A start-up clears sea urchins with a small underwater robot and needs its first recovery beacons with boat crews this season. When the robot finishes or fails, it releases the beacon: a small tethered float that rises, reports its position by radio and shows one green and one blue light, the crew's mark for robot gear. The crew follows the line down to the robot.

The beacon must right itself from any roll. Crews work in sun, salt water and spray, shorten the line in shallow water, and change the battery with hand tools. A small prototype workshop makes the beacons. It can't pay for moulds or dies, and one technician assembles them.

| Need | Target or limit |
|---|---|
| Output | 20 a year |
| Bought goods and materials | €200 each |
| Robot's bay, line stowed apart | 240 × 130 × 130 mm |
| Mass without line | 600 g at most |
| Lift under water | 7 N at least |
| Sealing | IP68; 5 m working depth; tested at 75 kPa outside pressure |
| Line | 7.5 m, adjustable |
| Pull on any one attachment | 200 N, up to 30° from plumb |
| Line drag in a current | 2 N, with both lights above water |
| Running time | 50 h per charge, at 0.15 W on average |
| Falls onto a deck | 1 m on either end (from the hand); 0.5 m on its side (off a thwart) |
| Radio | 902–928 MHz, 500 m to a boat |
| Charging | USB-C, 5 V |
| Robot's attachment | ring of 6 mm rod, clipped by hand |

# The design

**A hull for twenty units**

The cost aim settles the hull first. A mould at, say, €4,000 would add €200 to each of a year's twenty units, which is the whole allowance. A machined clear housing takes labour the shop doesn't have. Grey pipe is cheap but hides the lights. I take a stock one-litre wide-mouth drinking bottle in clear copolyester, 90 mm across and 210 mm long with its cap. The other structural pieces are printed, laser-cut or sawn.

Size follows from lift. With the rings I add below, the float displaces about 1.37 litres. At 0.5 kg that leaves (1.37 − 0.5) × 9.81 = 8.5 N. A half-litre bottle would displace some 0.75 litre and weigh about 0.4 kg, leaving 3.4 N against the 7 N needed.

The wall has to stand 75 kPa. For a 2 mm wall at 44 mm mean radius, 155 mm between heel and shoulder and a modulus of 1.55 GPa, 0.92·E·(t/R)^2.5·R/L gives about 178 kPa. I won't drill the bottle anywhere.

**Lying down or standing up**

Standing up would lift the aerial higher. But a 90 mm cylinder has little stability upright: with its contents centred about 100 mm up, it needs some 300 g of ballast to be barely neutral. That makes nearly 800 g, over the limit. Lying down, a round hull rights itself if its mass hangs below the axis.

Eight stainless slugs, 38 g in all, sit about 49 mm below the axis, and the cell lies 14.5 mm below it. I estimate the centre of mass 6 mm low, so the righting moment is 0.5 × 9.81 × 0.006 = 0.03 N·m at 90°.

The slugs and the line need something to hold them. A line tied at one end would tip the float: 2 N acting 70 mm from the middle is 0.14 N·m, against a trim stiffness near 0.4 N·m per radian, or about 20°. So two clamped collars, 112 mm across and 20 mm wide, carry a bridle whose apex lies midway between them.

They are ASA, printed flat so that the line pulls mainly along the layers. Six air chambers in the upper part of each, sealed by paint on the outside, save weight where it would hurt the righting. Each collar closes on a 1 mm EPDM liner with an M3×30 screw. A leg at 30° pulls 200 × sin 30° = 100 N lengthwise. If 130 N of band tension remains after creep, the wet grip is 2π × 130 × 0.3 = 245 N.

At the apex hangs a flat ASA winder. Spare line goes on its waist, and the swivel hook passes twice through a closed slot, so the pull always reaches both collars whatever the length.

**Closing a bought cap reliably**

The cap's moulded lip plugs the bore, but I don't want to rest IP68 on it alone. I stretch a 51 × 1.5 mm EPDM O-ring over the lip. Left free, its squeeze would depend on the crew's wrists. A split acetal ring 1.2 mm thick forms the groove's outer wall, and the bottle's rim lands on it. The squeeze is therefore 0.3 of 1.5 mm, a fifth, at any torque that seats the cap. Water pressure only presses the cap home: 75 kPa on a 57 mm circle is 190 N, and I take 200 N.

**A tall aerial through a 53 mm neck**

The electronics lie on one long PETG tray that slides in through the neck. A mean of 0.15 W for 50 h is 7.5 Wh. One protected 18650 cell of 2,500 mAh holds 9.25 Wh; at 85 % usable it gives 52 h. It hangs under the deck, where its weight helps. The FR4 board lies above, with the position receiver toward the base, which floats higher, and the lamps just short of the shoulder collar. Their cone lenses throw light sideways.

The aerial is a bought half-wave rod with its own lead, which saves tuning a home-made one. Laid flat in a 16 mm sleeve and entering with the tray, it would lie about 17 mm above the axis at most. Tilted 7° toward the base, its middle reaches 26 mm above the axis, some 35 mm above the water. It then stands taller than the neck, so it must go in after the tray. I put the rod in a PETG sleeve that slides along its own axis through a guide in the neck bulkhead and over a cradle on the board. One screw holds it. The sleeve's tip clears the bottle by about 2 mm.

A key glued in the neck clocks the bulkhead, and so the tray, to the bottle. Printed latches would need an accurate bottle; I use foam. An EVA bumper at the base is squeezed 1.5 mm and a pad under the cap 1 mm, so a bottle 2 mm longer still leaves 0.5 mm. Two EVA slices centre the tray's far end. In a 1 m fall on the cap I expect the pad to stop the tray within 7 mm at about 800 N.

**Wires, assembly and a new cell**

Cell, thermistor and leak probe have keyed plugs. The 225 mm aerial lead stays plugged in and tied to the board; three turns on the bulkhead's knob take up the slack.

The tray is built and tested on the bench. The neck key is glued, the foam slices go in edgewise, then the tray, then the mast and its screw. Liners, collars, bridle and cap follow. The clamp screws go three turns past snug. To change the cell, the crew unwinds the lead, takes out the mast's screw, draws the mast out and pulls the tray by its knob. Two releasable ties then free the cell; a 2.5 mm hex key is the only tool. Switch and USB-C socket sit at the mouth, behind the cap.

**Check**

- Output and cost: not costed. The stock bottle, cap and aerial and the absence of moulds serve both, but the parts must be priced against €200 and the technician's hours counted before release.
- Bay: met, 210 × 112 × 112 mm in 240 × 130 × 130.
- Mass: met. The draft I want gives a budget of 430 g with the hook; counting the pieces gives nearer 500 g, which I use for flotation, against 600 g at most.
- Lift: met, 8.5 N by calculation against 7 N.
- Sealing and 75 kPa: to be tested, with the real bottle's wall measured.
- Line: met, 7.5 m; the winder takes 7.8 m.
- 200 N pull: the eye's bar sees about 6 MPa and the winder's foot about 16; grip on a wet bottle is to be tested.
- 2 N drag: sinks the float some 11 mm and leaves the lamps about 5 mm clear; to be tested.
- Righting: positive by calculation; to be tested afloat. Flooded collar chambers would cut the moment to about 0.02 N·m.
- Running time: 52 h on paper. Left on steadily, lamps, receiver and controller would draw 50 mA before the radio sends, which gives 42 h at most. So the controller flashes both lamps together, lit half the time, has the receiver track every other minute, as a first fix from cold takes some 35 s, and lets the radio send a tenth of the time at most. That makes 5 + 10 + 12.5 + 12 = 39.5 mA, within the 40.5 mA that 0.15 W allows at 3.7 V. To be tested in cold water; if it falls short, an 18650 of more capacity must go in.
- Falls: to be tested. On its side I estimate 33 MPa in the tray's skirts, close to what the print bears, so the 4 mm skirts must be thickened or printed in a stronger plastic.
- Radio: the band is met, as module and aerial are sold for it; 500 m is to be tested at every heading, because a rod lying nearly flat radiates least off its ends.
- Charging: met, but only with the cap off, so each charge opens the seal.
- Robot's ring: to be tested. The closed hook has 10 mm inside for the 6 mm rod, but its gate must also open far enough.
- Sun, salt water and spray: not shown. ASA and 316 stainless suit them, but the heat of cell and PETG tray in a clear, shut bottle has to be worked out, and a sunshade added if it's too much.

Two more weaknesses stay open. The round collars let the beacon roll on a deck sloping more than about 6°; they need feet. The cradle is open above, so an upward knock leaves the mast to its guide and screw; its tip needs a soft pad against the bottle. A third is graver: the shut bottle has no relief for a cell that vents, and could burst or throw its cap at someone. Before any beacon goes to a boat crew, the cap, still plain in the model that follows, must get a relief valve that opens outward, lets a venting cell's gas out before bottle or cap gives way, stays tight under 75 kPa from outside, is neither covered nor caught by the foam pad beneath, and has passed its tests, a fall on the cap among them.

design.py (build123d, millimetres) builds the pieces and their assembly, and ends with product, the parts list, where each made piece names the folder of its shop programs. Its other words: bodies: what moves as one, the first standing still; joins: how the copies of a body hold; joints: a tree, each at 0 in the pose drawn; after: joints that move first; holds_by: the pair that keeps a setting, or hand, or load; flexible: thin and springy; rocks: how it rocks; cables: drawn only; order: each copy with the way it comes from, and how far; show: about six seconds of the product at work; comes_out: pulls right out; beside: lies by the product; in_place: wound, tied or threaded where it sits; yearly: how many are made in a year; spec: the ratings, loads, sizes and flows of such a product; lead: screwed in along its way. Part 1 of 2:

FILE: design.py
"""Recovery beacon of an underwater robot: a radio and two lamps in a drinking bottle that floats on its side.

Stations (_X) run from the bottle's base toward its cap. Heights (_Z) count from the bottle's axis.
"""
import math

from build123d import *


# Bottle
LENGTH = 210
BODY_R = 45
WALL = 2
HEEL = 17
PUSH_UP, PUSH_UP_R, STAND_R = 3, 18, 25  # the base is dished
SHOULDER_X = 187
LAND_R = 30.3  # seat of the neck ring
BEAD_X, BEAD_W = 190.6, 1.4
BORE_R, NECK_R, CREST_R = 26.5, 29.5, 31  # neck finish 63-415
PITCH, TURNS, THREAD_X = 4.23, 2, 195.8  # six threads an inch
THREAD_ROOT_W, THREAD_CREST_W = 2.9, 1.4
INNER_R = BODY_R - WALL
FLOOR_X = PUSH_UP + WALL  # inner face of the base

# Cap, neck ring, sealing ring and stop ring
CAP_X = 191
CAP_R, CAP_EDGE = 33.5, 2
SKIRT_R, SKIRT_W = 35.3, 5.5
RIBS, RIB_X, RIB_DEPTH = 108, 198.5, 0.3
CAP_TOP = 2.5
THREAD_PLAY, FLANK_PLAY = 0.3, 0.03  # the flanks as drawn tight
LIP_X, LIP_WALL = 203, 1.3  # the lip plugs the bore: the inner barrier
LIP_GRIP = 0.03  # as sold the lip is some tenths over the bore and bends into it; drawn bent
RING_R, RING_W, RING_BORE_R = 35.5, 3.2, 30.5
# The outer barrier is an EPDM O-ring, stretched 4 % over the lip; silicone grease does not swell it. The stop ring is the outer wall
# of its groove, and the rim lands on it: 150 N, or 2 N m even dry, gives 20 % of squeeze and 74 % of fill, and no torque gives more
SEAL_CORD, GROOVE_W, STOP_T = 1.5, 2, 1.2
STOP_GAP, STOP_SPRING = 2, 0.1  # it is split, and springs out behind the cap's thread
CAP_BORE_R = CREST_R + THREAD_PLAY
CAP_FLOOR_X = LENGTH - CAP_TOP
RIM_X = CAP_FLOOR_X - STOP_T

# Collars
COLLAR_R, COLLAR_W, COLLAR_EDGE = 56, 20, 0.6
COLLAR_X = (13, 152)
LINER_T, LINER_PROUD = 1, 3
LINER_SQUEEZE, LINER_GAP = 0.2, 4  # 30 Shore A; the collar is printed this much under it; the gap in degrees
SLIT, SLIT_ANGLE = 4, 54  # as printed; from the bottom toward the far side
# The liner goes on dry, and the clamp screw goes three turns past snug, no more. On a bottle 0.5 over or under size
# it is through its locknut before it pulls, and leaves the slit open to be tightened again
CLAMP_R, CLAMP_GRIP, CLAMP_SCREW_L, CLAMP_HOLE = 50.4, 20, 30, 3.6
WASHER_D, WASHER_BORE, WASHER_T, WASHER_WAY, WASHER_SLOT = 7, 3.2, 0.5, 7.4, 0.8  # ISO 7089 M3
MOUTH_EDGE = 1.2  # where the screw's tunnels leave the rim, their walls end blunt
CHAMBERS, CHAMBER_FROM, CHAMBER_ARC, CHAMBER_RIB = 6, 87, 186, 1.6  # sealed air chambers in the upper part, in degrees
CHAMBER_INNER, CHAMBER_OUTER, CHAMBER_FLOOR = 1.4, 1.8, 1.2  # their walls
EYE_L, EYE_W, EYE_ROUND = 6, 3.4, 1.5  # the eye is a notch with a bar across it
BAR_L, BAR_T, BAR_R = 14, 5, 2.7  # the bar's edges are fully rounded, to more than the cord's diameter
WEIGHT_D, WEIGHT_L, WEIGHT_ANGLES = 6.5, 18, (-20.5, -11, 11, 20.5)  # the ballast, beside the eye
WEIGHT_CAP, WEIGHT_LEAD_IN = 0.4, 0.3  # epoxy closes each pocket
COLLAR_BORE_R = BODY_R + LINER_T - LINER_SQUEEZE
EYE_R = COLLAR_R - BAR_T - EYE_W / 2
WEIGHT_R = (COLLAR_R + COLLAR_BORE_R) / 2
AXIS_HEIGHT = COLLAR_R

# Screw holes
M3_CLEAR, M3_NUT_AF, M3_INSERT = 3.4, 5.7, 4
M25_CLEAR, M25_INSERT = 2.7, 3.5
PLAY = 0.3  # between printed pieces that slide
GLUE_PLAY = 0.2  # for epoxy
LEAD_IN = 0.6

# The tray lies between two pads of EVA foam, 150 kg/m3: the bumper on the base and the cap pad under the cap. They hold it with
# about 35 N and take up 2 more or less in the bottle's length. In a fall of 1 m the cap pad stops it within 7, with about 800 N
BUMPER_W, BUMPER_H, BUMPER_T, BUMPER_Z = 20, 12, 12, -12
BUMPER_SQUEEZE, BUMPER_CORNER = 1.5, 3
CAP_PAD_D, CAP_PAD_T, CAP_PAD_SQUEEZE = 24, 10, 1

# Tray
TRAY_X, TRAY_END_X, TRAY_W = FLOOR_X + BUMPER_T - BUMPER_SQUEEZE, 187, 42
DECK_Z, DECK_T = -2, 2
SKIRT_Z, SKIRT_T = -14, 4  # the skirts carry the cell in a fall on the side, and to the cap pad
NOSE_L, NOSE_W, NOSE_Z, NOSE_SLOPE = 6, 22, -18, 4
TAPER_X, RAMP_X, RAMP_H = 30, 34, 7  # the nose widens and the runners fall, to find the foam
RUNNER_W = 6
FENCE_T = 3  # two fences push the foam supports home
PASS_R = BORE_R - 1.1  # all that passes through the neck lies within this circle
END_T, END_Z, END_FOOT_W = 7, -23, 16
TONGUE_L, TONGUE_W, TONGUE_H, TONGUE_Y = 3, 6, 3, 16.5
BOSS_D, BOSS_H = 9, 4
HOLDER_RIB = (5, 16, 3)  # at each end of the cell holder: thickness, width, height
WIRE_WINDOW = (70, 14.5, 13, 8)  # x, y, length, width
LEAK_WINDOW = (124, 14.5, 8, 7)
LIGHTENING = ((67, -3, 16, 18), (97, 0, 24, 16), (125, 0, 12, 14), (164, 0, 7, 16))
UNDER_Z = DECK_Z - DECK_T

# Foam supports: two dry slices between the bottle's heel and the tray's fences. The tray spreads their wings against the wall,
# and they hold it with about 30 N while the cap is off, more than the charging plug pulls
FOAM_END_X, FOAM_T, FOAM_TOP_Z = 57, 20, 10
FOAM_GRIP = 1  # at the wings, on the wall and on the tray
FOAM_MOUTH, FOAM_LIP, FOAM_BAY_W, FOAM_BAY_Z = 28, 4, 30, -33
FOAM_WAIST, FOAM_WING_Z = 50, -12  # bay and waist let a slice go through the neck edgewise

# Neck key: it clocks the tray to the bottle, and so to the ballast. It is glued in the neck within a finger's reach,
# with its heel behind the shoulder, and ends 3 short of the cap's lip
KEY_W, KEY_H, KEY_END_X, KEY_HEEL, KEY_POINT = 8, 2.5, 200, 1.5, 2.5
KEY_ANGLE = -135  # from the bottom toward the far side

# Mast: a sleeve round the antenna. It slides in along its own axis, through the bulkhead and over the post.
# Sizes along it count from the back of the bulkhead.
MAST_SLOPE, MAST_ROOT_Z = 7, 16.3
MAST_D, MAST_END = 16, 147
MAST_ROWS = ((96, MAST_D), (108, 14.4), (MAST_END, 14))  # place, diameter
MAST_WALL, MAST_SEAT, MAST_PLAY = 1, 8, 0.4  # it touches the antenna at its two ends only
GUIDE_AT = -5  # the mouth of its guide; the root stands proud of it as a grip
PAD_AT, PAD_D, EAR_T, EAR_Y, EAR_D = -7, 9, 3, 13, 7.2  # its ear is screwed to a pad on the bulkhead
MAST_START = PAD_AT - EAR_T
ANTENNA_D, ANTENNA_ROUND = 10, 3
ANTENNA_L, ANTENNA_BASE_D, ANTENNA_BASE_L = 163, 13, 5
ANTENNA_AT = -3  # its base is sunk in the root, so that its lead bends well clear of the cap

# Mast post: a cradle that bridges the board
POST_X, POST_L, POST_W = 139.5, 7, 22
POST_FOOT_W, POST_FOOT_T, POST_ARCH_W, POST_ARCH_H = 37, 3.6, 14, 7.5

# Bulkhead in the neck
BULKHEAD_L, BULKHEAD_T, BULKHEAD_RIM = 9, 3, 1.6  # it ends 7 short of the cap's lip
NECK_PLAY = 0.5
BULKHEAD_SCREWS = [(side * TONGUE_Y, -9.5) for side in (-1, 1)]
PORT_TOP_Z, GUTTER_W, GUTTER_Z = 8.5, 8, -22
GUIDE_GAP = 10.4  # where the mast's guide opens into the port
REEL_D, REEL_L = 18, 5  # the knob draws the tray out and carries the cap pad; the antenna's lead is wound on its neck
BULKHEAD_R = BORE_R - NECK_PLAY
KNOB_END_X = CAP_FLOOR_X - CAP_PAD_T + CAP_PAD_SQUEEZE

# Board, and the places of the parts that stand tall on it
BOARD_X, BOARD_END_X, BOARD_W, BOARD_T = 58, 192, 38, 1.6
BOARD_CORNER = 2
SPACER_D, SPACER_H = 5, 3
BOARD_SCREWS = [(x, side * y) for x, y in ((87, 15), (173, 9)) for side in (-1, 1)]
POST_SCREWS = [(POST_X, side * 15) for side in (-1, 1)]
BOARD_HOLES = BOARD_SCREWS + POST_SCREWS
BOARD_Z = DECK_Z + SPACER_H
BOARD_TOP_Z = BOARD_Z + BOARD_T
RADIO_AT = (101, -9)
GREEN_AT, BLUE_AT = (132, -15), (147, -15)
RECEIVER_AT, CAPACITOR_AT = (69, -9), (162, 13)
THERMISTOR_AT, CELL_AT, LEAK_AT = (83, 4), (104, 12), (115, 14)
SWITCH_AT, COAX_AT, USB_AT = (189.4, -11), (161, -3), (188.6, 10.5)
SWITCH_TRAVEL = 2
COAX_HEIGHT, COAX_MOUTH, COAX_PLUG_L = 2.1, 5.15, 5  # MMCX
# The antenna's lead stays plugged in: it is tied to the board, and long enough for the mast to be drawn right out
COAX_D, COAX_BEND_R, COAX_TURNS, COAX_PITCH = 1.37, 4.5, 3, 1.4
COAX_TIE_X, COAX_TIE_W = 180, 4
COAX_NOTCH = (6.5, 7, -1)  # in the board's end: depth, width, y
# Pins as (x, y, hole)
LAMP_PINS = [(x, 0, 0.9) for x in (-1.27, 1.27)]
CAPACITOR_PINS = [(x, 0, 1) for x in (-2.5, 2.5)]
SWITCH_PINS = [(0, y, 0.9) for y in (-2, 0, 2)] + [(0, y, 1.5) for y in (-4.1, 4.1)]
# JST plugs: pitch, pin hole, socket length, width and height, height when mated
XH = (2.5, 1, 7.4, 5.8, 7, 9.8)
PH = (2, 0.75, 5.9, 4.5, 6, 8)
PLUG_GRIP = 0.04

# Cell and what else is tied to the tray
CELL_D, CELL_L, CELL_X = 18.6, 69, 94  # protected 18650
HOLDER_L, HOLDER_W, HOLDER_FLOOR, HOLDER_END = 77, 21, 1.2, 2
CELL_Z = UNDER_Z - HOLDER_FLOOR - CELL_D / 2
CONTACT_T, CONTACT_W, CONTACT_PRESS, TAG_L = 0.4, 6, 0.3, 4
TAG_X, TAG_Z = (HOLDER_L + TAG_L) / 2, 3.7  # from the cell's middle
SACHET_X, SACHET_L, SACHET_W, SACHET_H = 36, 22, 20, 24
TIE_W, TIE_T, TIE_HEAD, TIE_HEAD_H = 3.6, 1.2, 5.6, 4.2
TIE_SLOT = (4.2, 2)
CELL_TIE_X = (80, 114)
HARNESS_TIE_AT, HARNESS_TIE_W, HARNESS_TIE_Z = (155, 0), 4.4, -11
COAX_TIE_SLOTS = [(COAX_TIE_X, COAX_AT[1] + side * (COAX_TIE_W + TIE_T) / 2) for side in (-1, 1)]
SENSOR_X, SENSOR_L, SENSOR_W = 100, 8, 2  # thermistor on the cell
PROBE_L, PROBE_W, PROBE_T = 14, 6, 3
PROBE_X = TRAY_END_X - END_T

# Winder: it hangs at the bridle's apex and sets the tether's length there, so that the pull always reaches both collars.
# Spare line is wound on its waist, up to 7.8 m in four layers. The hook then goes twice through the closed slot in its foot:
# the line has a round turn on the bar, and no turn can come off
WINDER_T, WINDER_EDGE, WINDER_ROUND, WINDER_AT_Y = 4, 1, 2, 6
WAIST_W, WAIST_L, RAIL_W, HORN_L, HORN_W = 36, 45, 6, 11, 6
WINDER_EYE_D, WINDER_SLOT_W, WINDER_SLOT_L, WINDER_WEB, WINDER_BAR = 8, 10, 20, 5, 7
WINDER_EYE_Y = WAIST_L / 2 + WINDER_WEB + WINDER_EYE_D / 2
WINDER_SLOT_Y = -WAIST_L / 2 - WINDER_WEB - WINDER_SLOT_L + WINDER_SLOT_W / 2  # the middle of its far end

# Tether: floating polypropylene braid, 7.5 m for a depth of 5 m; drawn short
CORD_D, TETHER_X, SPARE_TURNS = 2.5, 52, 8
SPLICE_Y, BRIDLE_Y = 60, 100  # the bridle
BIGHT_Y, BIGHT_W = -105, 18
LEG_ANGLE = 30  # of the bridle's legs from plumb, at most
HOOK_Y, HOOK_WIRE, HOOK_EYE_R, SWIVEL_D, SWIVEL_L = -48, 3, 5, 8, 10
HOOK_L, HOOK_W, GATE_D, GATE_L = 34, 17, 4.6, 12
APEX_X = (sum(COLLAR_X) + COLLAR_W) / 2

ON_BASE = (Align.CENTER, Align.CENTER, Align.MIN)
HANGING = (Align.CENTER, Align.CENTER, Align.MAX)
FROM_START = (Align.MIN, Align.CENTER, Align.MAX)


def across(x):
    """The cross-section at station x: its x runs along y, its y upward."""
    return Plane.YZ.offset(x)


def mirrored(half):
    """A symmetric outline from its right half."""
    return [*half, *[(-y, z) for y, z in reversed(half)]]


def thread_rib(root_r, crest_r, start):
    """The right-hand bottle thread, standing on root_r."""
    sunk_r = root_r + math.copysign(0.2, root_r - crest_r)
    half = [(sunk_r, THREAD_ROOT_W / 2), (root_r, THREAD_ROOT_W / 2), (crest_r, THREAD_CREST_W / 2)]
    with BuildSketch(Plane.XZ) as section:
        Polygon(*[(r, start + w) for r, w in half], *[(r, start - w) for r, w in reversed(half)], align=None)
    with BuildPart() as rib:
        sweep(section.sketch, Edge.make_helix(PITCH, PITCH * TURNS, root_r, center=(0, 0, start)), is_frenet=True)
    return rib.part


def make_bottle():
    shoulder = BODY_R - LAND_R
    rib = thread_rib(NECK_R, CREST_R, THREAD_X)
    with BuildPart() as bottle:
        with BuildSketch(Plane.XZ):
            with BuildLine():
                Polyline((BODY_R - HEEL, 0), (STAND_R, 0), (PUSH_UP_R, PUSH_UP), (0, PUSH_UP), (0, PUSH_UP + WALL),
                         (PUSH_UP_R, PUSH_UP + WALL), (STAND_R, WALL), (BODY_R - HEEL, WALL))
                for inset in (0, WALL):
                    RadiusArc((BODY_R - HEEL, inset), (BODY_R - inset, HEEL), inset - HEEL)
                    Line((BODY_R - inset, HEEL), (BODY_R - inset, SHOULDER_X - shoulder))
                    RadiusArc((BODY_R - inset, SHOULDER_X - shoulder), (LAND_R, SHOULDER_X - inset), inset - shoulder)
                Polyline((LAND_R, SHOULDER_X), (LAND_R, BEAD_X), (CREST_R, BEAD_X), (CREST_R, BEAD_X + 0.4), (NECK_R, BEAD_X + BEAD_W),
                         (NECK_R, RIM_X - 0.3), (NECK_R - 0.3, RIM_X), (BORE_R + 0.3, RIM_X), (BORE_R, RIM_X - 0.6),
                         (BORE_R, SHOULDER_X), (BORE_R + WALL, SHOULDER_X - WALL), (LAND_R, SHOULDER_X - WALL))
            make_face()
        revolve(axis=Axis.Z)
        add(rib)
    return bottle.part


def make_cap():
    behind = (THREAD_ROOT_W + THREAD_CREST_W - THREAD_PLAY) / 2 + FLANK_PLAY  # its thread bears on the back of the neck's
    rib = thread_rib(CAP_BORE_R, NECK_R + THREAD_PLAY, THREAD_X - behind - CAP_X)
    top, floor, lip = LENGTH - CAP_X, CAP_FLOOR_X - CAP_X, LIP_X - CAP_X
    with BuildPart() as cap:
        with BuildSketch(Plane.XZ) as section:
            Polygon((0, top), (0, floor), (BORE_R - LIP_WALL, floor), (BORE_R - LIP_WALL, lip), (BORE_R - 0.4, lip),
                    (BORE_R + LIP_GRIP, lip + 1), (BORE_R, floor), (CAP_BORE_R, floor), (CAP_BORE_R, 0.5), (CAP_BORE_R + 0.5, 0),
                    (SKIRT_R - 0.5, 0), (SKIRT_R, 0.5), (SKIRT_R - 0.5, SKIRT_W - 0.7), (CAP_R - RIB_DEPTH, SKIRT_W),
                    (CAP_R, SKIRT_W + 1), (CAP_R, top), align=None)
            fillet(section.vertices().group_by(Axis.Y)[-1].sort_by(Axis.X)[-1], CAP_EDGE)
        revolve(axis=Axis.Z)
        with BuildSketch(Plane.XY.offset(RIB_X - CAP_X)):
            Circle(SKIRT_R)
            with BuildLine():
                for k in range(2 * RIBS):
                    swing = RIB_DEPTH / 2 * (-1) ** k
                    ThreePointArc(*[Vector(CAP_R - RIB_DEPTH / 2 - 0.02 + out, 0).rotate(Axis.Z, (k + part) * 180 / RIBS)
                                    for part, out in ((0, 0), (0.5, swing), (1, 0))])
            make_face(mode=Mode.SUBTRACT)
        extrude(amount=top, mode=Mode.SUBTRACT)
        add(rib)
    return cap.part


def make_neck_ring():
    with BuildPart() as ring:
        Cylinder(RING_R, RING_W, align=ON_BASE)
        fillet(ring.edges().filter_by(GeomType.CIRCLE), 1)
        Cylinder(RING_BORE_R, RING_W, align=ON_BASE, mode=Mode.SUBTRACT)
    return ring.part


def make_sealing_ring():
    """As it sits, stretched over the cap's lip."""
    with BuildPart() as seal:
        Torus(BORE_R + SEAL_CORD / 2, SEAL_CORD / 2)
    return seal.part


def make_stop_ring():
    with BuildPart() as ring:
        with BuildSketch():
            Circle(CAP_BORE_R + STOP_SPRING)
            Circle(BORE_R + GROOVE_W, mode=Mode.SUBTRACT)
            Rectangle(CAP_R, STOP_GAP, align=(Align.MIN, Align.CENTER), mode=Mode.SUBTRACT)
        extrude(amount=STOP_T)
    return ring.part


def make_neck_key():
    """Its origin lies on the bottle's axis, where the neck's bore begins."""
    back_r, face_r, end = BORE_R - GLUE_PLAY, BORE_R - KEY_H, KEY_END_X - SHOULDER_X
    with BuildPart() as key:
        with BuildSketch(Plane.XZ):
            Polygon((face_r, -KEY_HEEL), (back_r + KEY_HEEL, -KEY_HEEL), (back_r, 0), (back_r, end), (face_r + 1, end), (face_r, end - KEY_POINT), align=None)
        revolve(axis=Axis.Z)
        with BuildSketch(Plane.YZ):
            Polygon(*mirrored([(KEY_W / 2, -KEY_HEEL), (KEY_W / 2, end - KEY_POINT), (KEY_W / 2 - KEY_POINT, end)]), align=None)
        extrude(amount=BODY_R, mode=Mode.INTERSECT)
    return key.part


# The clamp screw's line across a collar's slit: z runs toward the screw's head
CLAMP = Rot(0, 0, SLIT_ANGLE) * Pos(CLAMP_R, 0, COLLAR_W / 2) * Rot(-90, 0, 0)
# The upper ends of the weights in a collar
WEIGHT_PLACES = [Rot(0, 0, angle) * Pos(WEIGHT_R, 0, COLLAR_W - WEIGHT_CAP) for angle in WEIGHT_ANGLES]


def make_collar():
    """Its x points down: there lie the ballast and the eye for one leg of the tether's bridle."""
    inner, outer = COLLAR_BORE_R + CHAMBER_INNER, COLLAR_R - CHAMBER_OUTER
    ridge, step = COLLAR_W - CHAMBER_FLOOR, CHAMBER_ARC / CHAMBERS
    eaves = ridge - (outer - inner) / 2
    pocket_r = (WEIGHT_D + GLUE_PLAY) / 2
    with BuildPart() as chamber:
        with BuildSketch(Plane.XZ):
            Polygon((inner, CHAMBER_FLOOR), (outer, CHAMBER_FLOOR), (outer, eaves), ((inner + outer) / 2, ridge), (inner, eaves), align=None)
        revolve(axis=Axis.Z, revolution_arc=step - CHAMBER_RIB)
    with BuildPart() as eye:
        with BuildSketch() as notch:
            Polygon(*[(r, y) for y, r in mirrored([(EYE_L / 2, EYE_R - EYE_W / 2), (EYE_L / 2, COLLAR_R - EYE_ROUND),
                                                   (EYE_L / 2 + 2 * EYE_ROUND, COLLAR_R + EYE_ROUND)])], align=None)
            fillet(notch.vertices().filter_by_position(Axis.X, 0, COLLAR_R), EYE_ROUND)
        extrude(amount=COLLAR_W)
        with BuildSketch(Plane.XZ):
            with Locations((COLLAR_R - BAR_T + BAR_R, COLLAR_W / 2)):
                SlotOverall(BAR_L, 2 * BAR_R, rotation=90)
        extrude(amount=2 * EYE_L, both=True, mode=Mode.SUBTRACT)
    with BuildPart() as collar:
        with BuildSketch():
            Circle(COLLAR_R)
            Circle(COLLAR_BORE_R, mode=Mode.SUBTRACT)
        extrude(amount=COLLAR_W)
        ends = collar.faces().filter_by(Axis.Z)
        chamfer(ends.edges(), COLLAR_EDGE)
        add(eye.part, mode=Mode.SUBTRACT)
        # slit, and ways for screw, washers and nut
        with Locations(CLAMP):
            Box(2 * (COLLAR_R - COLLAR_BORE_R), 2 * COLLAR_W, SLIT, mode=Mode.SUBTRACT)
            Cylinder(CLAMP_HOLE / 2, CLAMP_GRIP, mode=Mode.SUBTRACT)
        for side, flats in ((1, WASHER_WAY), (-1, M3_NUT_AF)):
            half = flats / 2
            flank = half * math.tan(math.radians(30))
            roof, floor = -flank - half, 2 * flank  # a hexagon with a pointed roof prints without support
            with BuildSketch(Plane(CLAMP).offset(side * CLAMP_GRIP / 2)):
                Polygon((0, roof), (half, -flank), (half, flank), (0, floor), (-half, flank), (-half, -flank), align=None)
            extrude(amount=side * COLLAR_R, mode=Mode.SUBTRACT)
            near, far = (side * max(CLAMP_GRIP / 2, math.sqrt((COLLAR_R - MOUTH_EDGE) ** 2 - r ** 2)) for r in (CLAMP_R + half, CLAMP_R))
            with BuildSketch(Plane(CLAMP * Rot(0, -90, 0))):
                Polygon((near, -flank), (far, roof), (side * COLLAR_R, roof), (side * COLLAR_R, floor), (far, floor), (near, flank), align=None)
            extrude(amount=COLLAR_R, dir=Plane(CLAMP).x_dir, mode=Mode.SUBTRACT)
        with BuildSketch(Plane(CLAMP).offset(-CLAMP_GRIP / 2)):
            with Locations((WASHER_WAY / 2, 0)):
                SlotCenterToCenter(WASHER_WAY, WASHER_WAY)
        extrude(amount=-WASHER_SLOT, mode=Mode.SUBTRACT)
        # pockets for the ballast
        with Locations(*[place * Pos(0, 0, WEIGHT_CAP) for place in WEIGHT_PLACES]):
            CounterSinkHole(pocket_r, pocket_r + WEIGHT_LEAD_IN, WEIGHT_L + WEIGHT_CAP, counter_sink_angle=90)
        with PolarLocations(0, CHAMBERS, CHAMBER_FROM + CHAMBER_RIB / 2, CHAMBER_ARC):
            add(chamber.part, mode=Mode.SUBTRACT)
    return collar.part


def make_trim_weight():
    with BuildPart() as weight:
        Cylinder(WEIGHT_D / 2, WEIGHT_L, align=HANGING)
    return weight.part


def make_liner():
    with BuildPart() as liner:
        with BuildSketch(Plane.XZ.rotated((0, 0, LINER_GAP / 2))):
            with Locations((BODY_R, 0)):
                Rectangle(LINER_T, COLLAR_W, align=Align.MIN)
        revolve(axis=Axis.Z, revolution_arc=360 - LINER_GAP)
    return liner.part


def make_foam_support():
    grip_y, mouth_y, bay_y = TRAY_W / 2 - FOAM_GRIP, FOAM_MOUTH / 2, FOAM_BAY_W / 2
    with BuildPart() as foam:
        with BuildSketch() as outline:
            with Locations((0, FOAM_GRIP)):
                Circle(INNER_R + FOAM_GRIP)
            Polygon(*mirrored([(FOAM_WAIST / 2, -BODY_R), (FOAM_WAIST / 2, FOAM_WING_Z - FOAM_LIP), (BODY_R, FOAM_WING_Z + FOAM_LIP),
                               (BODY_R, FOAM_TOP_Z)]), align=None, mode=Mode.INTERSECT)
            # the sloping lips lead the tray down if it comes in high
            Polygon(*mirrored([(bay_y, FOAM_BAY_Z), (bay_y, SKIRT_Z), (grip_y, SKIRT_Z), (grip_y, DECK_Z), (mouth_y + FOAM_LIP, DECK_Z),
                               (mouth_y, DECK_Z + FOAM_LIP), (mouth_y, BODY_R)]), align=None, mode=Mode.SUBTRACT)
            corners = outline.vertices()
            fillet([v for v in corners if round(v.Y, 2) in (FOAM_TOP_Z, FOAM_BAY_Z, FOAM_WING_Z - FOAM_LIP)], 4)
        extrude(amount=FOAM_T)
    return foam.part


def make_bumper():
    with BuildPart() as bumper:
        with BuildSketch():
            RectangleRounded(BUMPER_H, BUMPER_W, BUMPER_CORNER)
        extrude(amount=BUMPER_T)
    return bumper.part


def make_cap_pad():
    with BuildPart() as pad:
        with BuildSketch():
            Circle(CAP_PAD_D / 2)
        extrude(amount=CAP_PAD_T)
    return pad.part


def tie_slots():
    """Places and turns of the tray's slots for four cable ties."""
    cell = [Pos(x, side * (HOLDER_W + TIE_T) / 2) for x in CELL_TIE_X for side in (-1, 1)]
    harness = [Pos(HARNESS_TIE_AT[0], HARNESS_TIE_AT[1] + side * (HARNESS_TIE_W + TIE_T) / 2) for side in (-1, 1)]
    sachet = [Pos(SACHET_X + side * (SACHET_L + TIE_T) / 2, 0) * Rot(0, 0, 90) for side in (-1, 1)]
    return cell + harness + sachet


def make_tray():
    runner_y, skirt_y = TRAY_W / 2 - RUNNER_W, TRAY_W / 2 - SKIRT_T
    with BuildPart() as tray:
        # deck and skirts, drawn in at the nose
        plan = [(TRAY_X, NOSE_W / 2), (TAPER_X, TRAY_W / 2), (TRAY_END_X, TRAY_W / 2)]
        with BuildSketch(Plane.XY.offset(DECK_Z)):
            Polygon(*[(x, -y) for x, y in plan], *reversed(plan), align=None)
        extrude(amount=SKIRT_Z - DECK_Z)
        # fences, as large as the neck lets pass
        with BuildSketch(across(FOAM_END_X)):
            Circle(PASS_R)
            with Locations((0, DECK_Z)):
                Rectangle(2 * BORE_R, BORE_R, align=(Align.CENTER, Align.MAX), mode=Mode.INTERSECT)
            Rectangle(2 * runner_y, 2 * BORE_R, mode=Mode.SUBTRACT)
        extrude(amount=FENCE_T)
        # the hollow leaves runners to lie in the foam, and the skirts
        hollow = [(TRAY_X + NOSE_L, NOSE_W / 2), (TAPER_X, runner_y), (FOAM_END_X + FENCE_T, runner_y), (FOAM_END_X + RUNNER_W, skirt_y),
                  (TRAY_END_X - END_T, skirt_y)]
        with BuildSketch(Plane.XY.offset(UNDER_Z)):
            Polygon(*[(x, -y) for x, y in hollow], *reversed(hollow), align=None)
        extrude(amount=SKIRT_Z, mode=Mode.SUBTRACT)
        # the ramp lifts the runners onto the foam's ledges if the tray comes in low
        with BuildSketch(Plane.XZ):
            Polygon((TRAY_X, SKIRT_Z), (RAMP_X, SKIRT_Z), (TRAY_X + NOSE_L, SKIRT_Z + RAMP_H), (TRAY_X, SKIRT_Z + RAMP_H), align=None)
        extrude(amount=TRAY_W, both=True, mode=Mode.SUBTRACT)
        with Locations((TRAY_X, 0, DECK_Z)):
            Box(NOSE_L, NOSE_W, DECK_Z - NOSE_Z, align=FROM_START)
        with BuildSketch(Plane.XZ):
            Polygon((TRAY_X, DECK_Z), (TRAY_X, DECK_Z - NOSE_SLOPE), (TRAY_X + NOSE_SLOPE, DECK_Z), align=None)
        extrude(amount=TRAY_W, both=True, mode=Mode.SUBTRACT)
        # end wall, and the tongues that locate and clock the bulkhead
        with BuildSketch(across(TRAY_END_X - END_T)):
            Polygon(*mirrored([(END_FOOT_W / 2, END_Z), (TRAY_W / 2, SKIRT_Z), (TRAY_W / 2, DECK_Z)]), align=None)
        extrude(amount=END_T)
        with BuildSketch(Plane.XY.offset(DECK_Z)) as tongues:
            with Locations(*[(TRAY_END_X, side * TONGUE_Y) for side in (-1, 1)]):
                Rectangle(TONGUE_L, TONGUE_W, align=(Align.MIN, Align.CENTER))
            chamfer(tongues.vertices().group_by(Axis.X)[-1], 1)
        extrude(amount=-TONGUE_H)
        # ribs that keep the cell holder from sliding
        with Locations(*[(CELL_X + side * ((HOLDER_L + HOLDER_RIB[0]) / 2 + PLAY), 0, UNDER_Z) for side in (-1, 1)]):
            Box(*HOLDER_RIB, align=HANGING)
        # seats of the heat-set inserts
        with Locations(*[(x, y, UNDER_Z) for x, y in BOARD_HOLES]):
            Cylinder(BOSS_D / 2, BOSS_H, align=HANGING)
        with Locations(*[(x, y, DECK_Z) for x, y in BOARD_HOLES]):
            Hole(M25_INSERT / 2, DECK_T + BOSS_H)
        with Locations(across(TRAY_END_X)):
            with Locations(*BULKHEAD_SCREWS):
                Hole(M3_INSERT / 2, END_T)
        # ways for wires, which end at the skirt, slots for ties, and windows that save weight
        with BuildSketch(Plane.XY.offset(DECK_Z)):
            for x, y, long, wide in (WIRE_WINDOW, LEAK_WINDOW):
                with Locations((x, skirt_y)):
                    RectangleRounded(long, skirt_y - y + wide / 2, 1.5, align=(Align.CENTER, Align.MAX))
            for x, y, long, wide in LIGHTENING:
                with Locations((x, y)):
                    RectangleRounded(long, wide, 1.5)
            with Locations(*tie_slots()):
                Rectangle(*TIE_SLOT)
        extrude(amount=-DECK_T, mode=Mode.SUBTRACT)
    return tray.part


# The mast's root: z runs toward its tip
MAST_ROOT = Pos(TRAY_END_X, 0, MAST_ROOT_Z) * Rot(0, MAST_SLOPE - 90, 0)


def make_bulkhead():
    """A cup in the neck: it centres the tray, runs on the neck key, guides the mast, and has a port for switch, socket and lead."""
    root = Plane(Pos(-TRAY_END_X, 0, 0) * MAST_ROOT)
    guide, pad = root.offset(GUIDE_AT), root.offset(PAD_AT)
    guide_r, port_y, tongue_z = (MAST_D + MAST_PLAY) / 2, BOARD_W / 2 + PLAY, DECK_Z - TONGUE_H - PLAY / 2
    inner_y, outer_y = (TONGUE_Y + side * (TONGUE_W + PLAY) / 2 for side in (-1, 1))
    neck_x, knob_x, flare = BULKHEAD_T + REEL_L, KNOB_END_X - TRAY_END_X, (CAP_PAD_D - REEL_D) / 2
    with BuildPart() as bulkhead:
        with BuildSketch(across(0)):
            Circle(BULKHEAD_R)
        extrude(amount=BULKHEAD_L)
        chamfer(bulkhead.faces().sort_by(Axis.X)[0].edges(), LEAD_IN)
        with BuildSketch(across(BULKHEAD_T)):
            Circle(BULKHEAD_R - BULKHEAD_RIM)
        extrude(amount=BULKHEAD_L, mode=Mode.SUBTRACT)
        # the guide's mouth and the pad lie square to the mast
        with BuildPart(mode=Mode.PRIVATE) as wedge:
            with BuildSketch(across(BULKHEAD_T)):
                Circle(BULKHEAD_R - BULKHEAD_RIM)
                with Locations((0, PORT_TOP_Z)):
                    Rectangle(2 * BULKHEAD_R, BULKHEAD_R, align=(Align.CENTER, Align.MIN), mode=Mode.INTERSECT)
            extrude(amount=BULKHEAD_L - BULKHEAD_T)
            split(bisect_by=guide, keep=Keep.TOP)
        add(wedge.part)
        with Locations(pad.location * Pos(0, EAR_Y)):
            Cylinder(PAD_D / 2, GUIDE_AT - PAD_AT + 1, align=ON_BASE)
            Cylinder(M3_INSERT / 2, BULKHEAD_L, align=ON_BASE, mode=Mode.SUBTRACT)
        with Locations(guide):
            Cylinder(guide_r, 2 * BULKHEAD_L, mode=Mode.SUBTRACT)
            Cone(guide_r + MAST_PLAY, guide_r, MAST_PLAY, align=ON_BASE, mode=Mode.SUBTRACT)
            Box(guide_r + MAST_PLAY, GUIDE_GAP, 2 * BULKHEAD_L, align=(Align.MAX, Align.CENTER, Align.CENTER), mode=Mode.SUBTRACT)  # no feather edges
        # the port, with a notch for each of the tray's tongues
        with BuildSketch(across(0)):
            Polygon(*mirrored([(inner_y, DECK_Z), (inner_y, tongue_z), (outer_y, tongue_z), (outer_y, DECK_Z), (port_y, BOARD_Z), (port_y, PORT_TOP_Z)]), align=None)
            with Locations(*BULKHEAD_SCREWS):
                Circle(M3_CLEAR / 2)
        extrude(amount=BULKHEAD_T, mode=Mode.SUBTRACT)
        # the keyway
        with Locations(Rot(KEY_ANGLE, 0, 0) * Pos(0, 0, KEY_H + PLAY + NECK_PLAY - BORE_R)):
            Box(BULKHEAD_L, KEY_W + PLAY, BULKHEAD_R, align=FROM_START, mode=Mode.SUBTRACT)
        # the gutter, in which the leak probe lies on the neck's floor
        with Locations((0, 0, GUTTER_Z)):
            Box(BULKHEAD_L, GUTTER_W, BULKHEAD_R, align=FROM_START, mode=Mode.SUBTRACT)
        # the knob, in line with the bumper
        with BuildSketch(Plane.XY.offset(BUMPER_Z)):
            Polygon((BULKHEAD_T, 0), (knob_x, 0), (knob_x, CAP_PAD_D / 2), (neck_x + flare, CAP_PAD_D / 2), (neck_x, REEL_D / 2), (BULKHEAD_T, REEL_D / 2), align=None)
        revolve(axis=Axis((0, 0, BUMPER_Z), (1, 0, 0)))
    return bulkhead.part


def make_mast_post():
    """Its origin lies on the bottle's axis, midway through it."""
    axis = Plane(Pos(-POST_X, 0, 0) * MAST_ROOT).offset((TRAY_END_X - POST_X) / math.cos(math.radians(MAST_SLOPE)))
    cradle_r, foot_z = (MAST_D + MAST_PLAY) / 2, BOARD_TOP_Z + POST_FOOT_T
    with BuildPart() as post:
        with BuildSketch(across(-POST_L / 2)) as outline:
            Polygon(*mirrored([(POST_FOOT_W / 2, BOARD_TOP_Z), (POST_FOOT_W / 2, foot_z), (POST_W / 2, foot_z), (POST_W / 2, PASS_R)]), align=None)
            fillet([v for v in outline.vertices() if abs(v.X) < POST_W / 2 + 1 and v.Y < foot_z + 1], 1.2)
            Circle(PASS_R, mode=Mode.INTERSECT)
            with Locations((0, BOARD_TOP_Z)):
                RectangleRounded(POST_ARCH_W, 2 * POST_ARCH_H, 4, mode=Mode.SUBTRACT)
        extrude(amount=POST_L)
        with Locations(axis):
            Cylinder(cradle_r, 2 * POST_L, mode=Mode.SUBTRACT)
        with Locations(axis.offset(-POST_L / 2 - 2)):
            Cone(cradle_r + 1.7, cradle_r, 3.4, align=ON_BASE, mode=Mode.SUBTRACT)  # lead-in
        with Locations(*[(0, y, foot_z) for _, y in POST_SCREWS]):
            Hole(M25_CLEAR / 2, POST_FOOT_T)
    return post.part


def make_mast():
    seat_r, socket_r, end_r = (ANTENNA_D + GLUE_PLAY) / 2, (ANTENNA_BASE_D + GLUE_PLAY) / 2, MAST_ROWS[-1][1] / 2
    cone = ANTENNA_AT + ANTENNA_BASE_D / 2  # the antenna's shoulder stops on this cone
    root_step, end_step = MAST_D / 2 - MAST_WALL - seat_r, end_r - MAST_WALL - seat_r
    with BuildPart() as mast:
        with BuildSketch(Plane.XZ):
            Polygon((MAST_D / 2, MAST_START), *[(d / 2, s) for s, d in MAST_ROWS[:-1]], (end_r, MAST_END - 1), (end_r - 1, MAST_END),
                    (seat_r, MAST_END), (seat_r, MAST_END - MAST_SEAT), (end_r - MAST_WALL, MAST_END - MAST_SEAT - 2 * end_step),
                    *[(d / 2 - MAST_WALL, s) for s, d in reversed(MAST_ROWS[:-1])], (MAST_D / 2 - MAST_WALL, ANTENNA_AT + MAST_SEAT + root_step),
                    (seat_r, ANTENNA_AT + MAST_SEAT), (seat_r, cone - seat_r), (socket_r, cone - socket_r),
                    (socket_r, MAST_START + PLAY), (socket_r + PLAY, MAST_START), align=None)
        revolve(axis=Axis.Z)
        with BuildSketch(Plane.XY.offset(MAST_START)):
            with Locations((0, EAR_Y / 2)):
                SlotCenterToCenter(EAR_Y, EAR_D, rotation=90)
            Circle(MAST_D / 2 - MAST_WALL, mode=Mode.SUBTRACT)
            with Locations((0, EAR_Y)):
                Circle(M3_CLEAR / 2, mode=Mode.SUBTRACT)
        extrude(amount=EAR_T)
    return mast.part


def jst_pins(series):
    pitch, hole = series[:2]
    return [(0, side * pitch / 2, hole) for side in (-1, 1)]


def make_board():
    """Its origin lies just above the axis at station 0, so that its x is the station."""
    leaded = [(GREEN_AT, LAMP_PINS), (BLUE_AT, LAMP_PINS), (CAPACITOR_AT, CAPACITOR_PINS), (SWITCH_AT, SWITCH_PINS),
              (CELL_AT, jst_pins(XH)), (THERMISTOR_AT, jst_pins(PH)), (LEAK_AT, jst_pins(PH))]
    with BuildPart() as board:
        with BuildSketch():
            with Locations((BOARD_X, 0)):
                RectangleRounded(BOARD_END_X - BOARD_X, BOARD_W, BOARD_CORNER, align=(Align.MIN, Align.CENTER))
            for x, y, long, wide in (WIRE_WINDOW, LEAK_WINDOW):
                with Locations((x, y + wide / 2)):
                    RectangleRounded(long, 2 * wide, 1.5, mode=Mode.SUBTRACT)
            deep, wide, y = COAX_NOTCH
            with Locations((BOARD_END_X, y)):
                RectangleRounded(2 * deep, wide, 1, mode=Mode.SUBTRACT)
            with Locations(*COAX_TIE_SLOTS):
                RectangleRounded(*TIE_SLOT, 0.5, mode=Mode.SUBTRACT)
            with Locations(*BOARD_HOLES):
                Circle(M25_CLEAR / 2, mode=Mode.SUBTRACT)
            for (x, y), pins in leaded:
                for dx, dy, hole in pins:
                    with Locations((x + dx, y + dy)):
                        Circle(hole / 2, mode=Mode.SUBTRACT)
        extrude(amount=BOARD_T)
    return board.part


def make_winder():
    """Its y points to the bridle. Its origin is the middle of the waist."""
    waist_x, waist_y = WAIST_W / 2, WAIST_L / 2
    horn_x, horn_y = waist_x + HORN_L, waist_y + HORN_W
    head_r, foot_r = WINDER_EYE_D / 2 + WINDER_BAR, WINDER_SLOT_W / 2 + WINDER_BAR
    head_y, foot_y = WINDER_EYE_Y + head_r, WINDER_SLOT_Y - foot_r
    with BuildPart() as winder:
        with BuildSketch() as outline:
            Polygon(*mirrored([(foot_r, foot_y), (waist_x, -horn_y), (horn_x, -horn_y), (horn_x, -waist_y), (waist_x, -waist_y), (waist_x, waist_y),
                               (horn_x, waist_y), (horn_x, horn_y), (waist_x + WINDER_WEB, horn_y), (head_r / 2, head_y)]), align=None)
            fillet(outline.vertices().group_by(Axis.Y)[0], foot_r - WINDER_ROUND)
            fillet(outline.vertices().group_by(Axis.Y)[-1], head_r - WINDER_ROUND)
            fillet(outline.vertices().filter_by_position(Axis.Y, -horn_y - 0.1, horn_y + 0.1), WINDER_ROUND)
            RectangleRounded(WAIST_W - 2 * RAIL_W, WAIST_L, RAIL_W, mode=Mode.SUBTRACT)
            with Locations((0, WINDER_EYE_Y)):
                Circle(WINDER_EYE_D / 2, mode=Mode.SUBTRACT)
            with Locations((0, WINDER_SLOT_Y + (WINDER_SLOT_L - WINDER_SLOT_W) / 2)):
                SlotOverall(WINDER_SLOT_L, WINDER_SLOT_W, rotation=90, mode=Mode.SUBTRACT)
        extrude(amount=WINDER_T)
        chamfer(winder.faces().filter_by(Axis.Z).edges(), WINDER_EDGE)
        # a lug on each horn: laid down, it rests on these and not on the line
        with BuildSketch(Plane.XY.offset(WINDER_T)):
            with GridLocations(WAIST_W + HORN_L, WAIST_L + HORN_W, 2, 2):
                SlotOverall(HORN_L - 2 * WINDER_ROUND, HORN_W - 2 * WINDER_EDGE - 0.4)
        extrude(amount=CORD_D)
    return winder.part


# Bought parts, to their catalogue sizes. Those on the board stand on z = 0.

def legs(pins):
    """Leads, clipped 1.4 under the board."""
    with BuildSketch() as section:
        for x, y, hole in pins:
            with Locations((x, y)):
                Circle(hole / 2 - 0.12)
    return section.sketch


def make_lamp():
    """The hollow cone in its top throws the light out sideways, all round."""
    with BuildPart() as lamp:
        Cylinder(5 / 2, 6.4, align=ON_BASE)
        with Locations((0, 0, 6.4)):
            Cone(0.2, 2.2, 2, align=HANGING, mode=Mode.SUBTRACT)
        Cylinder(5.8 / 2, 1, align=ON_BASE)
        extrude(legs(LAMP_PINS), -3)
    return lamp.part


def make_capacitor():
    with BuildPart() as can:
        Cylinder(10 / 2, 12.5, align=ON_BASE)
        fillet(can.edges().filter_by(GeomType.CIRCLE).sort_by(Axis.Z)[-1], 0.8)
        extrude(legs(CAPACITOR_PINS), -3)
    return can.part


def make_radio():
    with BuildPart() as radio:
        Box(16, 16, 1, align=ON_BASE)
        Box(13, 15, 3.2, align=ON_BASE)
    return radio.part


def make_receiver():
    """Satellite receiver under its ceramic patch antenna."""
    with BuildPart() as receiver:
        Box(16, 16, 2.45, align=ON_BASE)
        with BuildSketch():
            RectangleRounded(15, 15, 1.5)
        extrude(amount=6.45)
    return receiver.part


def make_antenna():
    """A half-wave dipole in its rod, tuned as sold. The shoulder of its base lies at z = 0."""
    with BuildPart() as antenna:
        Cylinder(ANTENNA_D / 2, ANTENNA_L, align=ON_BASE)
        fillet(antenna.edges().sort_by(Axis.Z)[-1], ANTENNA_ROUND)
        Cylinder(ANTENNA_BASE_D / 2, ANTENNA_BASE_L, align=HANGING)
        chamfer(antenna.edges().sort_by(Axis.Z)[0], LEAD_IN)
    return antenna.part


def make_switch():
    with BuildPart() as body:
        Box(4.4, 8.6, 4.7, align=ON_BASE)
        with Locations((2.2, 0, 2.35)):
            Box(4, 2 + SWITCH_TRAVEL, 2.1, mode=Mode.SUBTRACT)
        extrude(legs(SWITCH_PINS), -3)
    return body.part


def make_switch_knob():
    with BuildPart() as knob:
        with Locations((0.25, 0, 2.35)):
            Box(5.95, 2, 2, align=(Align.MIN, Align.CENTER, Align.CENTER))
    return knob.part


def make_usb_socket():
    """USB Type-C receptacle, mouth 8.34 x 2.56."""
    with BuildPart() as socket:
        with BuildSketch(across(-3.4)):
            with Locations((0, 1.6)):
                SlotOverall(8.94, 3.2)
        extrude(amount=7)
        with BuildSketch(across(3.6)):
            with Locations((0, 1.6)):
                SlotOverall(8.34, 2.56)
                Rectangle(6.7, 0.7, mode=Mode.SUBTRACT)
        extrude(amount=-6.2, mode=Mode.SUBTRACT)
    return socket.part


def make_coax_socket():
    with BuildPart() as socket:
        Box(3.8, 3.8, 4, align=ON_BASE)
        with BuildSketch(across(0)):
            with Locations((0, COAX_HEIGHT)):
                Circle(3.5 / 2)
        extrude(amount=COAX_MOUTH)
        with Locations(Pos(COAX_MOUTH, 0, COAX_HEIGHT) * Rot(0, 90, 0)):
            Hole(2.4 / 2, 2.7)
    return socket.part


def make_coax_plug():
    with BuildPart() as plug:
        Cylinder(3.5 / 2, 2.5, align=ON_BASE)
        Cylinder(2.4 / 2, COAX_PLUG_L, align=ON_BASE)
        Cylinder(2.4 / 2, 2.6, align=HANGING)
    return plug.part

def make_jst_socket(series):
    _, _, long, wide, high, _ = series
    with BuildPart() as socket:
        Box(wide, long, high, align=ON_BASE)
        with Locations((0, 0, 1.6)):
            Box(wide - 1.4, long - 1.4, high, align=ON_BASE, mode=Mode.SUBTRACT)
            Box(wide, 1.6, high, align=(Align.MIN, Align.CENTER, Align.MIN), mode=Mode.SUBTRACT)  # keyway
        extrude(legs(jst_pins(series)), -3)
    return socket.part


def make_jst_plug(series):
    _, _, long, wide, high, mated = series
    with BuildPart() as plug:
        with Locations((0, 0, 1.6)):
            Box(wide - 1.4, long - 1.4 + PLUG_GRIP, mated - 1.6, align=ON_BASE)
            Box(wide / 2, 1.4, mated - 1.6, align=(Align.MIN, Align.CENTER, Align.MIN))  # key
        with Locations((0, 0, mated)):
            Box(wide - 1.4, long, 1, align=HANGING)
    return plug.part


def make_cell():
    with BuildPart() as cell:
        Cylinder(CELL_D / 2, CELL_L - 1, align=ON_BASE)
        chamfer(cell.edges().filter_by(GeomType.CIRCLE), 0.4)
        Cylinder(6.6 / 2, CELL_L, align=ON_BASE)
    return cell.part


def make_holder():
    """It hangs under the deck. Its origin is the middle of the cell."""
    with BuildPart() as holder:
        Box(HOLDER_L, HOLDER_W, UNDER_Z - CELL_Z, align=ON_BASE)
        Box(HOLDER_L, 12, 10)
        Box(HOLDER_L - 2 * HOLDER_END, HOLDER_W, 10, align=HANGING, mode=Mode.SUBTRACT)
        Cylinder(CELL_D / 2, HOLDER_L - 2 * HOLDER_END, rotation=(0, 90, 0), mode=Mode.SUBTRACT)
        with Locations((0, 0, TAG_Z)):
            Box(HOLDER_L, CONTACT_W, CONTACT_T, mode=Mode.SUBTRACT)
    return holder.part


def make_contact():
    """A leaf that presses on the cell's end; its tag runs out through the holder's end wall."""
    wall_x = HOLDER_L / 2 - HOLDER_END
    with BuildPart() as contact:
        with BuildSketch(Plane.XZ):
            with BuildLine():
                FilletPolyline((HOLDER_L / 2 + TAG_L, TAG_Z), (wall_x - 0.8, TAG_Z), (CELL_L / 2 - CONTACT_PRESS + 0.1, -0.5), (wall_x - 0.6, -4), radius=1)
                offset(amount=CONTACT_T / 2, side=Side.BOTH)
            make_face()
        extrude(amount=CONTACT_W / 2, both=True)
    return contact.part


def make_thermistor():
    with BuildPart() as chip:
        Box(SENSOR_L, SENSOR_W, SENSOR_W, align=(Align.CENTER, Align.MIN, Align.MAX))
    return chip.part


def make_leak_probe():
    with BuildPart() as probe:
        Box(PROBE_L, PROBE_W, PROBE_T, align=FROM_START)
    return probe.part


def make_desiccant():
    with BuildPart() as sachet:
        Box(SACHET_L, SACHET_W, SACHET_H, align=ON_BASE)
        fillet(sachet.edges(), 3)
    return sachet.part


def make_tie(wide, top, bottom, top_r, bottom_r, head):
    """A cable tie, drawn tight round a rounded outline in the xy plane, with its head at (x, y)."""
    with BuildPart() as tie:
        with BuildSketch() as loop:
            for grow, mode in ((TIE_T, Mode.ADD), (0, Mode.SUBTRACT)):
                with BuildSketch(mode=Mode.PRIVATE) as outline:
                    with Locations((0, (top + bottom) / 2)):
                        Rectangle(wide + 2 * grow, top - bottom + 2 * grow)
                    fillet(outline.vertices().group_by(Axis.Y)[-1], top_r + grow)
                    fillet(outline.vertices().group_by(Axis.Y)[0], bottom_r + grow)
                add(outline.sketch, mode=mode)
        extrude(amount=TIE_W / 2, both=True)
        with Locations(head):
            Box(TIE_HEAD_H, TIE_HEAD, TIE_HEAD)
    return tie.part


def make_cell_tie():
    return make_tie(HOLDER_W, DECK_Z, CELL_Z - CELL_D / 2, 0.1, CELL_D / 2, (-HOLDER_W / 2 - TIE_HEAD_H / 2 - 0.2, CELL_Z + 1))


def make_harness_tie():
    return make_tie(HARNESS_TIE_W, DECK_Z, HARNESS_TIE_Z, 0.1, 1.5, (0, HARNESS_TIE_Z - TIE_HEAD / 2 - 0.2))


def make_coax_tie():
    return make_tie(COAX_TIE_W, BOARD_TOP_Z + COAX_D, BOARD_Z, 1, 0.1, (COAX_TIE_W / 2 + TIE_HEAD_H / 2 + 0.2, BOARD_TOP_Z + TIE_HEAD / 2))


def make_sachet_tie():
    return make_tie(SACHET_L, DECK_Z + SACHET_H, UNDER_Z, 3, 0.1, (SACHET_L / 2 + TIE_HEAD_H / 2 + 0.2, DECK_Z + SACHET_H - 8))


def make_sleeve(outside, bore, long):
    """Spacers and heat-set inserts, from z = 0 down."""
    with BuildPart() as sleeve:
        Cylinder(outside / 2, long, align=HANGING)
        Hole(bore / 2)
    return sleeve.part


def make_cap_screw(long):
    """ISO 4762, M3."""
    with BuildPart() as screw:
        Cylinder(5.5 / 2, 3, align=ON_BASE)
        Cylinder(3 / 2, long, align=HANGING)
        rims = screw.edges().filter_by(GeomType.CIRCLE).sort_by(Axis.Z)
        chamfer([rims[0], rims[-1]], 0.3)
        with BuildSketch(Plane.XY.offset(3)):
            RegularPolygon(2.5 / 2, 6, major_radius=False)
        extrude(amount=-1.6, mode=Mode.SUBTRACT)
    return screw.part


def make_board_screw(long):
    """ISO 7045, M2.5."""
    with BuildPart() as screw:
        Cylinder(5 / 2, 2.1, align=ON_BASE)
        fillet(screw.edges().sort_by(Axis.Z)[-1], 1.1)
        Cylinder(2.5 / 2, long, align=HANGING)
        with BuildSketch(Plane.XY.offset(2.1)):
            Rectangle(2.6, 0.6)
            Rectangle(0.6, 2.6)
        extrude(amount=-1.2, mode=Mode.SUBTRACT)
    return screw.part


def make_washer():
    with BuildPart() as washer:
        Cylinder(WASHER_D / 2, WASHER_T, align=ON_BASE)
        Hole(WASHER_BORE / 2)
    return washer.part


def make_locknut():
    """ISO 10511, M3."""
    with BuildPart() as nut:
        with BuildSketch():
            RegularPolygon(5.5 / 2, 6, major_radius=False)
        extrude(amount=2.4)
        with Locations((0, 0, 2.4)):
            Cone(5.2 / 2, 4.4 / 2, 1.6, align=ON_BASE)
        Hole(3 / 2)
    return nut.part


def make_swivel_hook():
    """Swivel eye, barrel and gated hook, lying along -y from the middle of the eye."""
    barrel_y = -HOOK_EYE_R - 0.5
    bow_y = barrel_y - SWIVEL_L - HOOK_L / 2 + 2
    with BuildPart() as hook:
        Torus(HOOK_EYE_R, HOOK_WIRE / 2)
        with BuildSketch(Plane.XZ.offset(-barrel_y)):
            Circle(SWIVEL_D / 2)
        extrude(amount=SWIVEL_L)
        with BuildSketch() as loop:
            with Locations((0, bow_y)):
                SlotOverall(HOOK_L, HOOK_W, rotation=90)
                SlotOverall(HOOK_L - 2 * HOOK_WIRE, HOOK_W - 2 * HOOK_WIRE, rotation=90, mode=Mode.SUBTRACT)
        with BuildPart() as bow:
            extrude(loop.sketch, HOOK_WIRE / 2, both=True)
            fillet(bow.faces().filter_by(Axis.Z).edges(), 1.2)
        with Locations(((HOOK_WIRE - HOOK_W) / 2, bow_y)):
            Cylinder(GATE_D / 2, GATE_L, rotation=(90, 0, 0))
    return hook.part


# Places and cables
PALE, ORANGE = "#d8d4c8 plastic", "#e2571e plastic"
HULL = Pos(0, 0, AXIS_HEIGHT)
MAST = HULL * MAST_ROOT
UPRIGHT = Rot(90, 0, 0) * Rot(0, 90, 0)  # a piece's x along y, its y up, its z toward the cap


def along(x, y=0, z=0):
    """A piece's z toward the cap, its x down."""
    return HULL * Pos(x, y, z) * Rot(0, 90, 0)


KEY = along(SHOULDER_X) * Rot(0, 0, KEY_ANGLE)


def on_board(at):
    return HULL * Pos(*at, BOARD_TOP_Z)


def runs(corners, bend_r):
    """Points and directions along straight runs between rounded corners."""
    corners = [Vector(corner) for corner in corners]
    ways = [(b - a).normalized() for a, b in zip(corners, corners[1:])]
    stations = [(corners[0], ways[0])]
    for corner, before, after in zip(corners[1:], ways, ways[1:]):
        half_turn = math.radians(before.get_angle(after)) / 2
        lead, crown = bend_r * math.tan(half_turn), corner + (after - before).normalized() * bend_r * (1 / math.cos(half_turn) - 1)
        stations += [(corner - before * lead, before), (crown, (before + after).normalized()), (corner + after * lead, after)]
    stations.append((corners[-1], ways[-1]))
    return [s for k, s in enumerate(stations) if k in (0, len(stations) - 1) or (s[0] - stations[k - 1][0]).length > 0.4]


def cable(d, finish, stations):
    through = [["hull", [round(v, 3) for v in point + HULL.position], [round(v, 4) for v in way]] for point, way in stations]
    return {"d": d, "finish": finish, "through": through}


def route(d, finish, corners, radius=None):
    """A cable in straight runs between corners, rounded to three diameters unless a radius is given."""
    return cable(d, finish, runs(corners, radius or 3.3 * d))


def plug_wire(at, series, pin):
    """Where a wire leaves its plug."""
    return (at[0], at[1] + jst_pins(series)[pin][1], BOARD_TOP_Z + series[-1])


def cell_leads():
    minus, plus = plug_wire(CELL_AT, XH, 0), plug_wire(CELL_AT, XH, 1)
    (drop_x, drop_y, *_), arch_z, tag_z = WIRE_WINDOW, minus[2] + 4.5, CELL_Z + TAG_Z - 0.8
    near_y, far_y, minus_x, plus_x = drop_y - 1.5, drop_y + 1.5, CELL_X - TAG_X - 0.5, CELL_X + TAG_X - 0.5
    return [
        route(1.3, PALE, [minus, (*minus[:2], arch_z), (drop_x + 4, near_y, arch_z), (drop_x + 4, near_y, tag_z),
                          (minus_x, near_y, tag_z), (minus_x, 1, tag_z)]),
        route(1.3, "#d8b8a8 plastic", [plus, (*plus[:2], arch_z), (drop_x, far_y, arch_z), (drop_x, far_y, tag_z),
                                       (SENSOR_X, near_y, tag_z), (plus_x, near_y, tag_z), (plus_x, 1, tag_z)]),
    ]


def thermistor_leads():
    leads = []
    for pin in (0, 1):
        start = plug_wire(THERMISTOR_AT, PH, pin)
        drop_x, drop_y, run_z = WIRE_WINDOW[0] - 4.5, WIRE_WINDOW[1] + 0.6 + 1.3 * pin, CELL_Z - 0.5 - pin
        leads.append(route(0.9, PALE, [
            start, (*start[:2], start[2] + 3.2), (drop_x, drop_y, start[2] + 3.2), (drop_x, drop_y, run_z),
            (SENSOR_X - 12, drop_y - 2, run_z), (SENSOR_X - SENSOR_L / 2, CELL_D / 2 + SENSOR_W - 0.5, run_z)]))
    return leads


def leak_leads():
    leads = []
    for pin in (0, 1):
        start = plug_wire(LEAK_AT, PH, pin)
        drop_y, run_y, low_z, tie_z = LEAK_WINDOW[1] + 0.3 + 1.3 * pin, 1.4 * pin - 0.7, SKIRT_Z - 3, HARNESS_TIE_Z + 0.7
        leads.append(route(0.9, PALE, [
            start, (*start[:2], start[2] + 3.4), (LEAK_WINDOW[0], drop_y, start[2] + 3.4), (LEAK_WINDOW[0], drop_y, low_z),
            (POST_X - 4, drop_y - 3, low_z), (HARNESS_TIE_AT[0] - 6, run_y, tie_z), (HARNESS_TIE_AT[0] + 6, run_y, tie_z),
            (PROBE_X - 6, run_y, END_Z - PROBE_T / 2), (PROBE_X, run_y, END_Z - PROBE_T / 2)]))
    return leads


def coax():
    """From the plug under its tie, down through the board's notch, round the knob's neck and up into the mast's root."""
    x, y, low_z = COAX_AT[0] + COAX_MOUTH + COAX_PLUG_L, COAX_AT[1], BOARD_TOP_Z + COAX_D / 2
    coil_x, coil_r = TRAY_END_X + BULKHEAD_T + COAX_PITCH / 2, (REEL_D + COAX_PITCH) / 2
    base, bend = [(MAST_ROOT * Pos(0, 0, ANTENNA_AT - ANTENNA_BASE_L - s)).position for s in (0, COAX_BEND_R + 1.3)]

    def tangent(y, z, side):
        """The angle from the top of the coil at which a straight run from (y, z) meets it."""
        return math.atan2(y, z - BUMPER_Z) + side * math.acos(coil_r / math.hypot(y, z - BUMPER_Z))

    first, last = tangent(y, low_z, 1), tangent(bend.Y, bend.Z, -1) + COAX_TURNS * math.tau
    steps, rise = 8 * COAX_TURNS, COAX_PITCH / math.tau
    coil = [(Vector(coil_x + rise * (a - first), coil_r * math.sin(a), BUMPER_Z + coil_r * math.cos(a)),
             Vector(rise, coil_r * math.cos(a), -coil_r * math.sin(a)).normalized())
            for a in (first + (last - first) * k / steps for k in range(steps + 1))]
    plug_z = BOARD_TOP_Z + COAX_HEIGHT
    onto = runs([(x, y, plug_z), (x + 1, y, plug_z), (COAX_TIE_X - TIE_W, y, low_z), (coil_x, y, low_z), coil[0][0]], COAX_BEND_R)
    away = runs([coil[-1][0], bend, base], COAX_BEND_R)
    return cable(COAX_D, "black plastic", onto[:-1] + coil + away[1:])
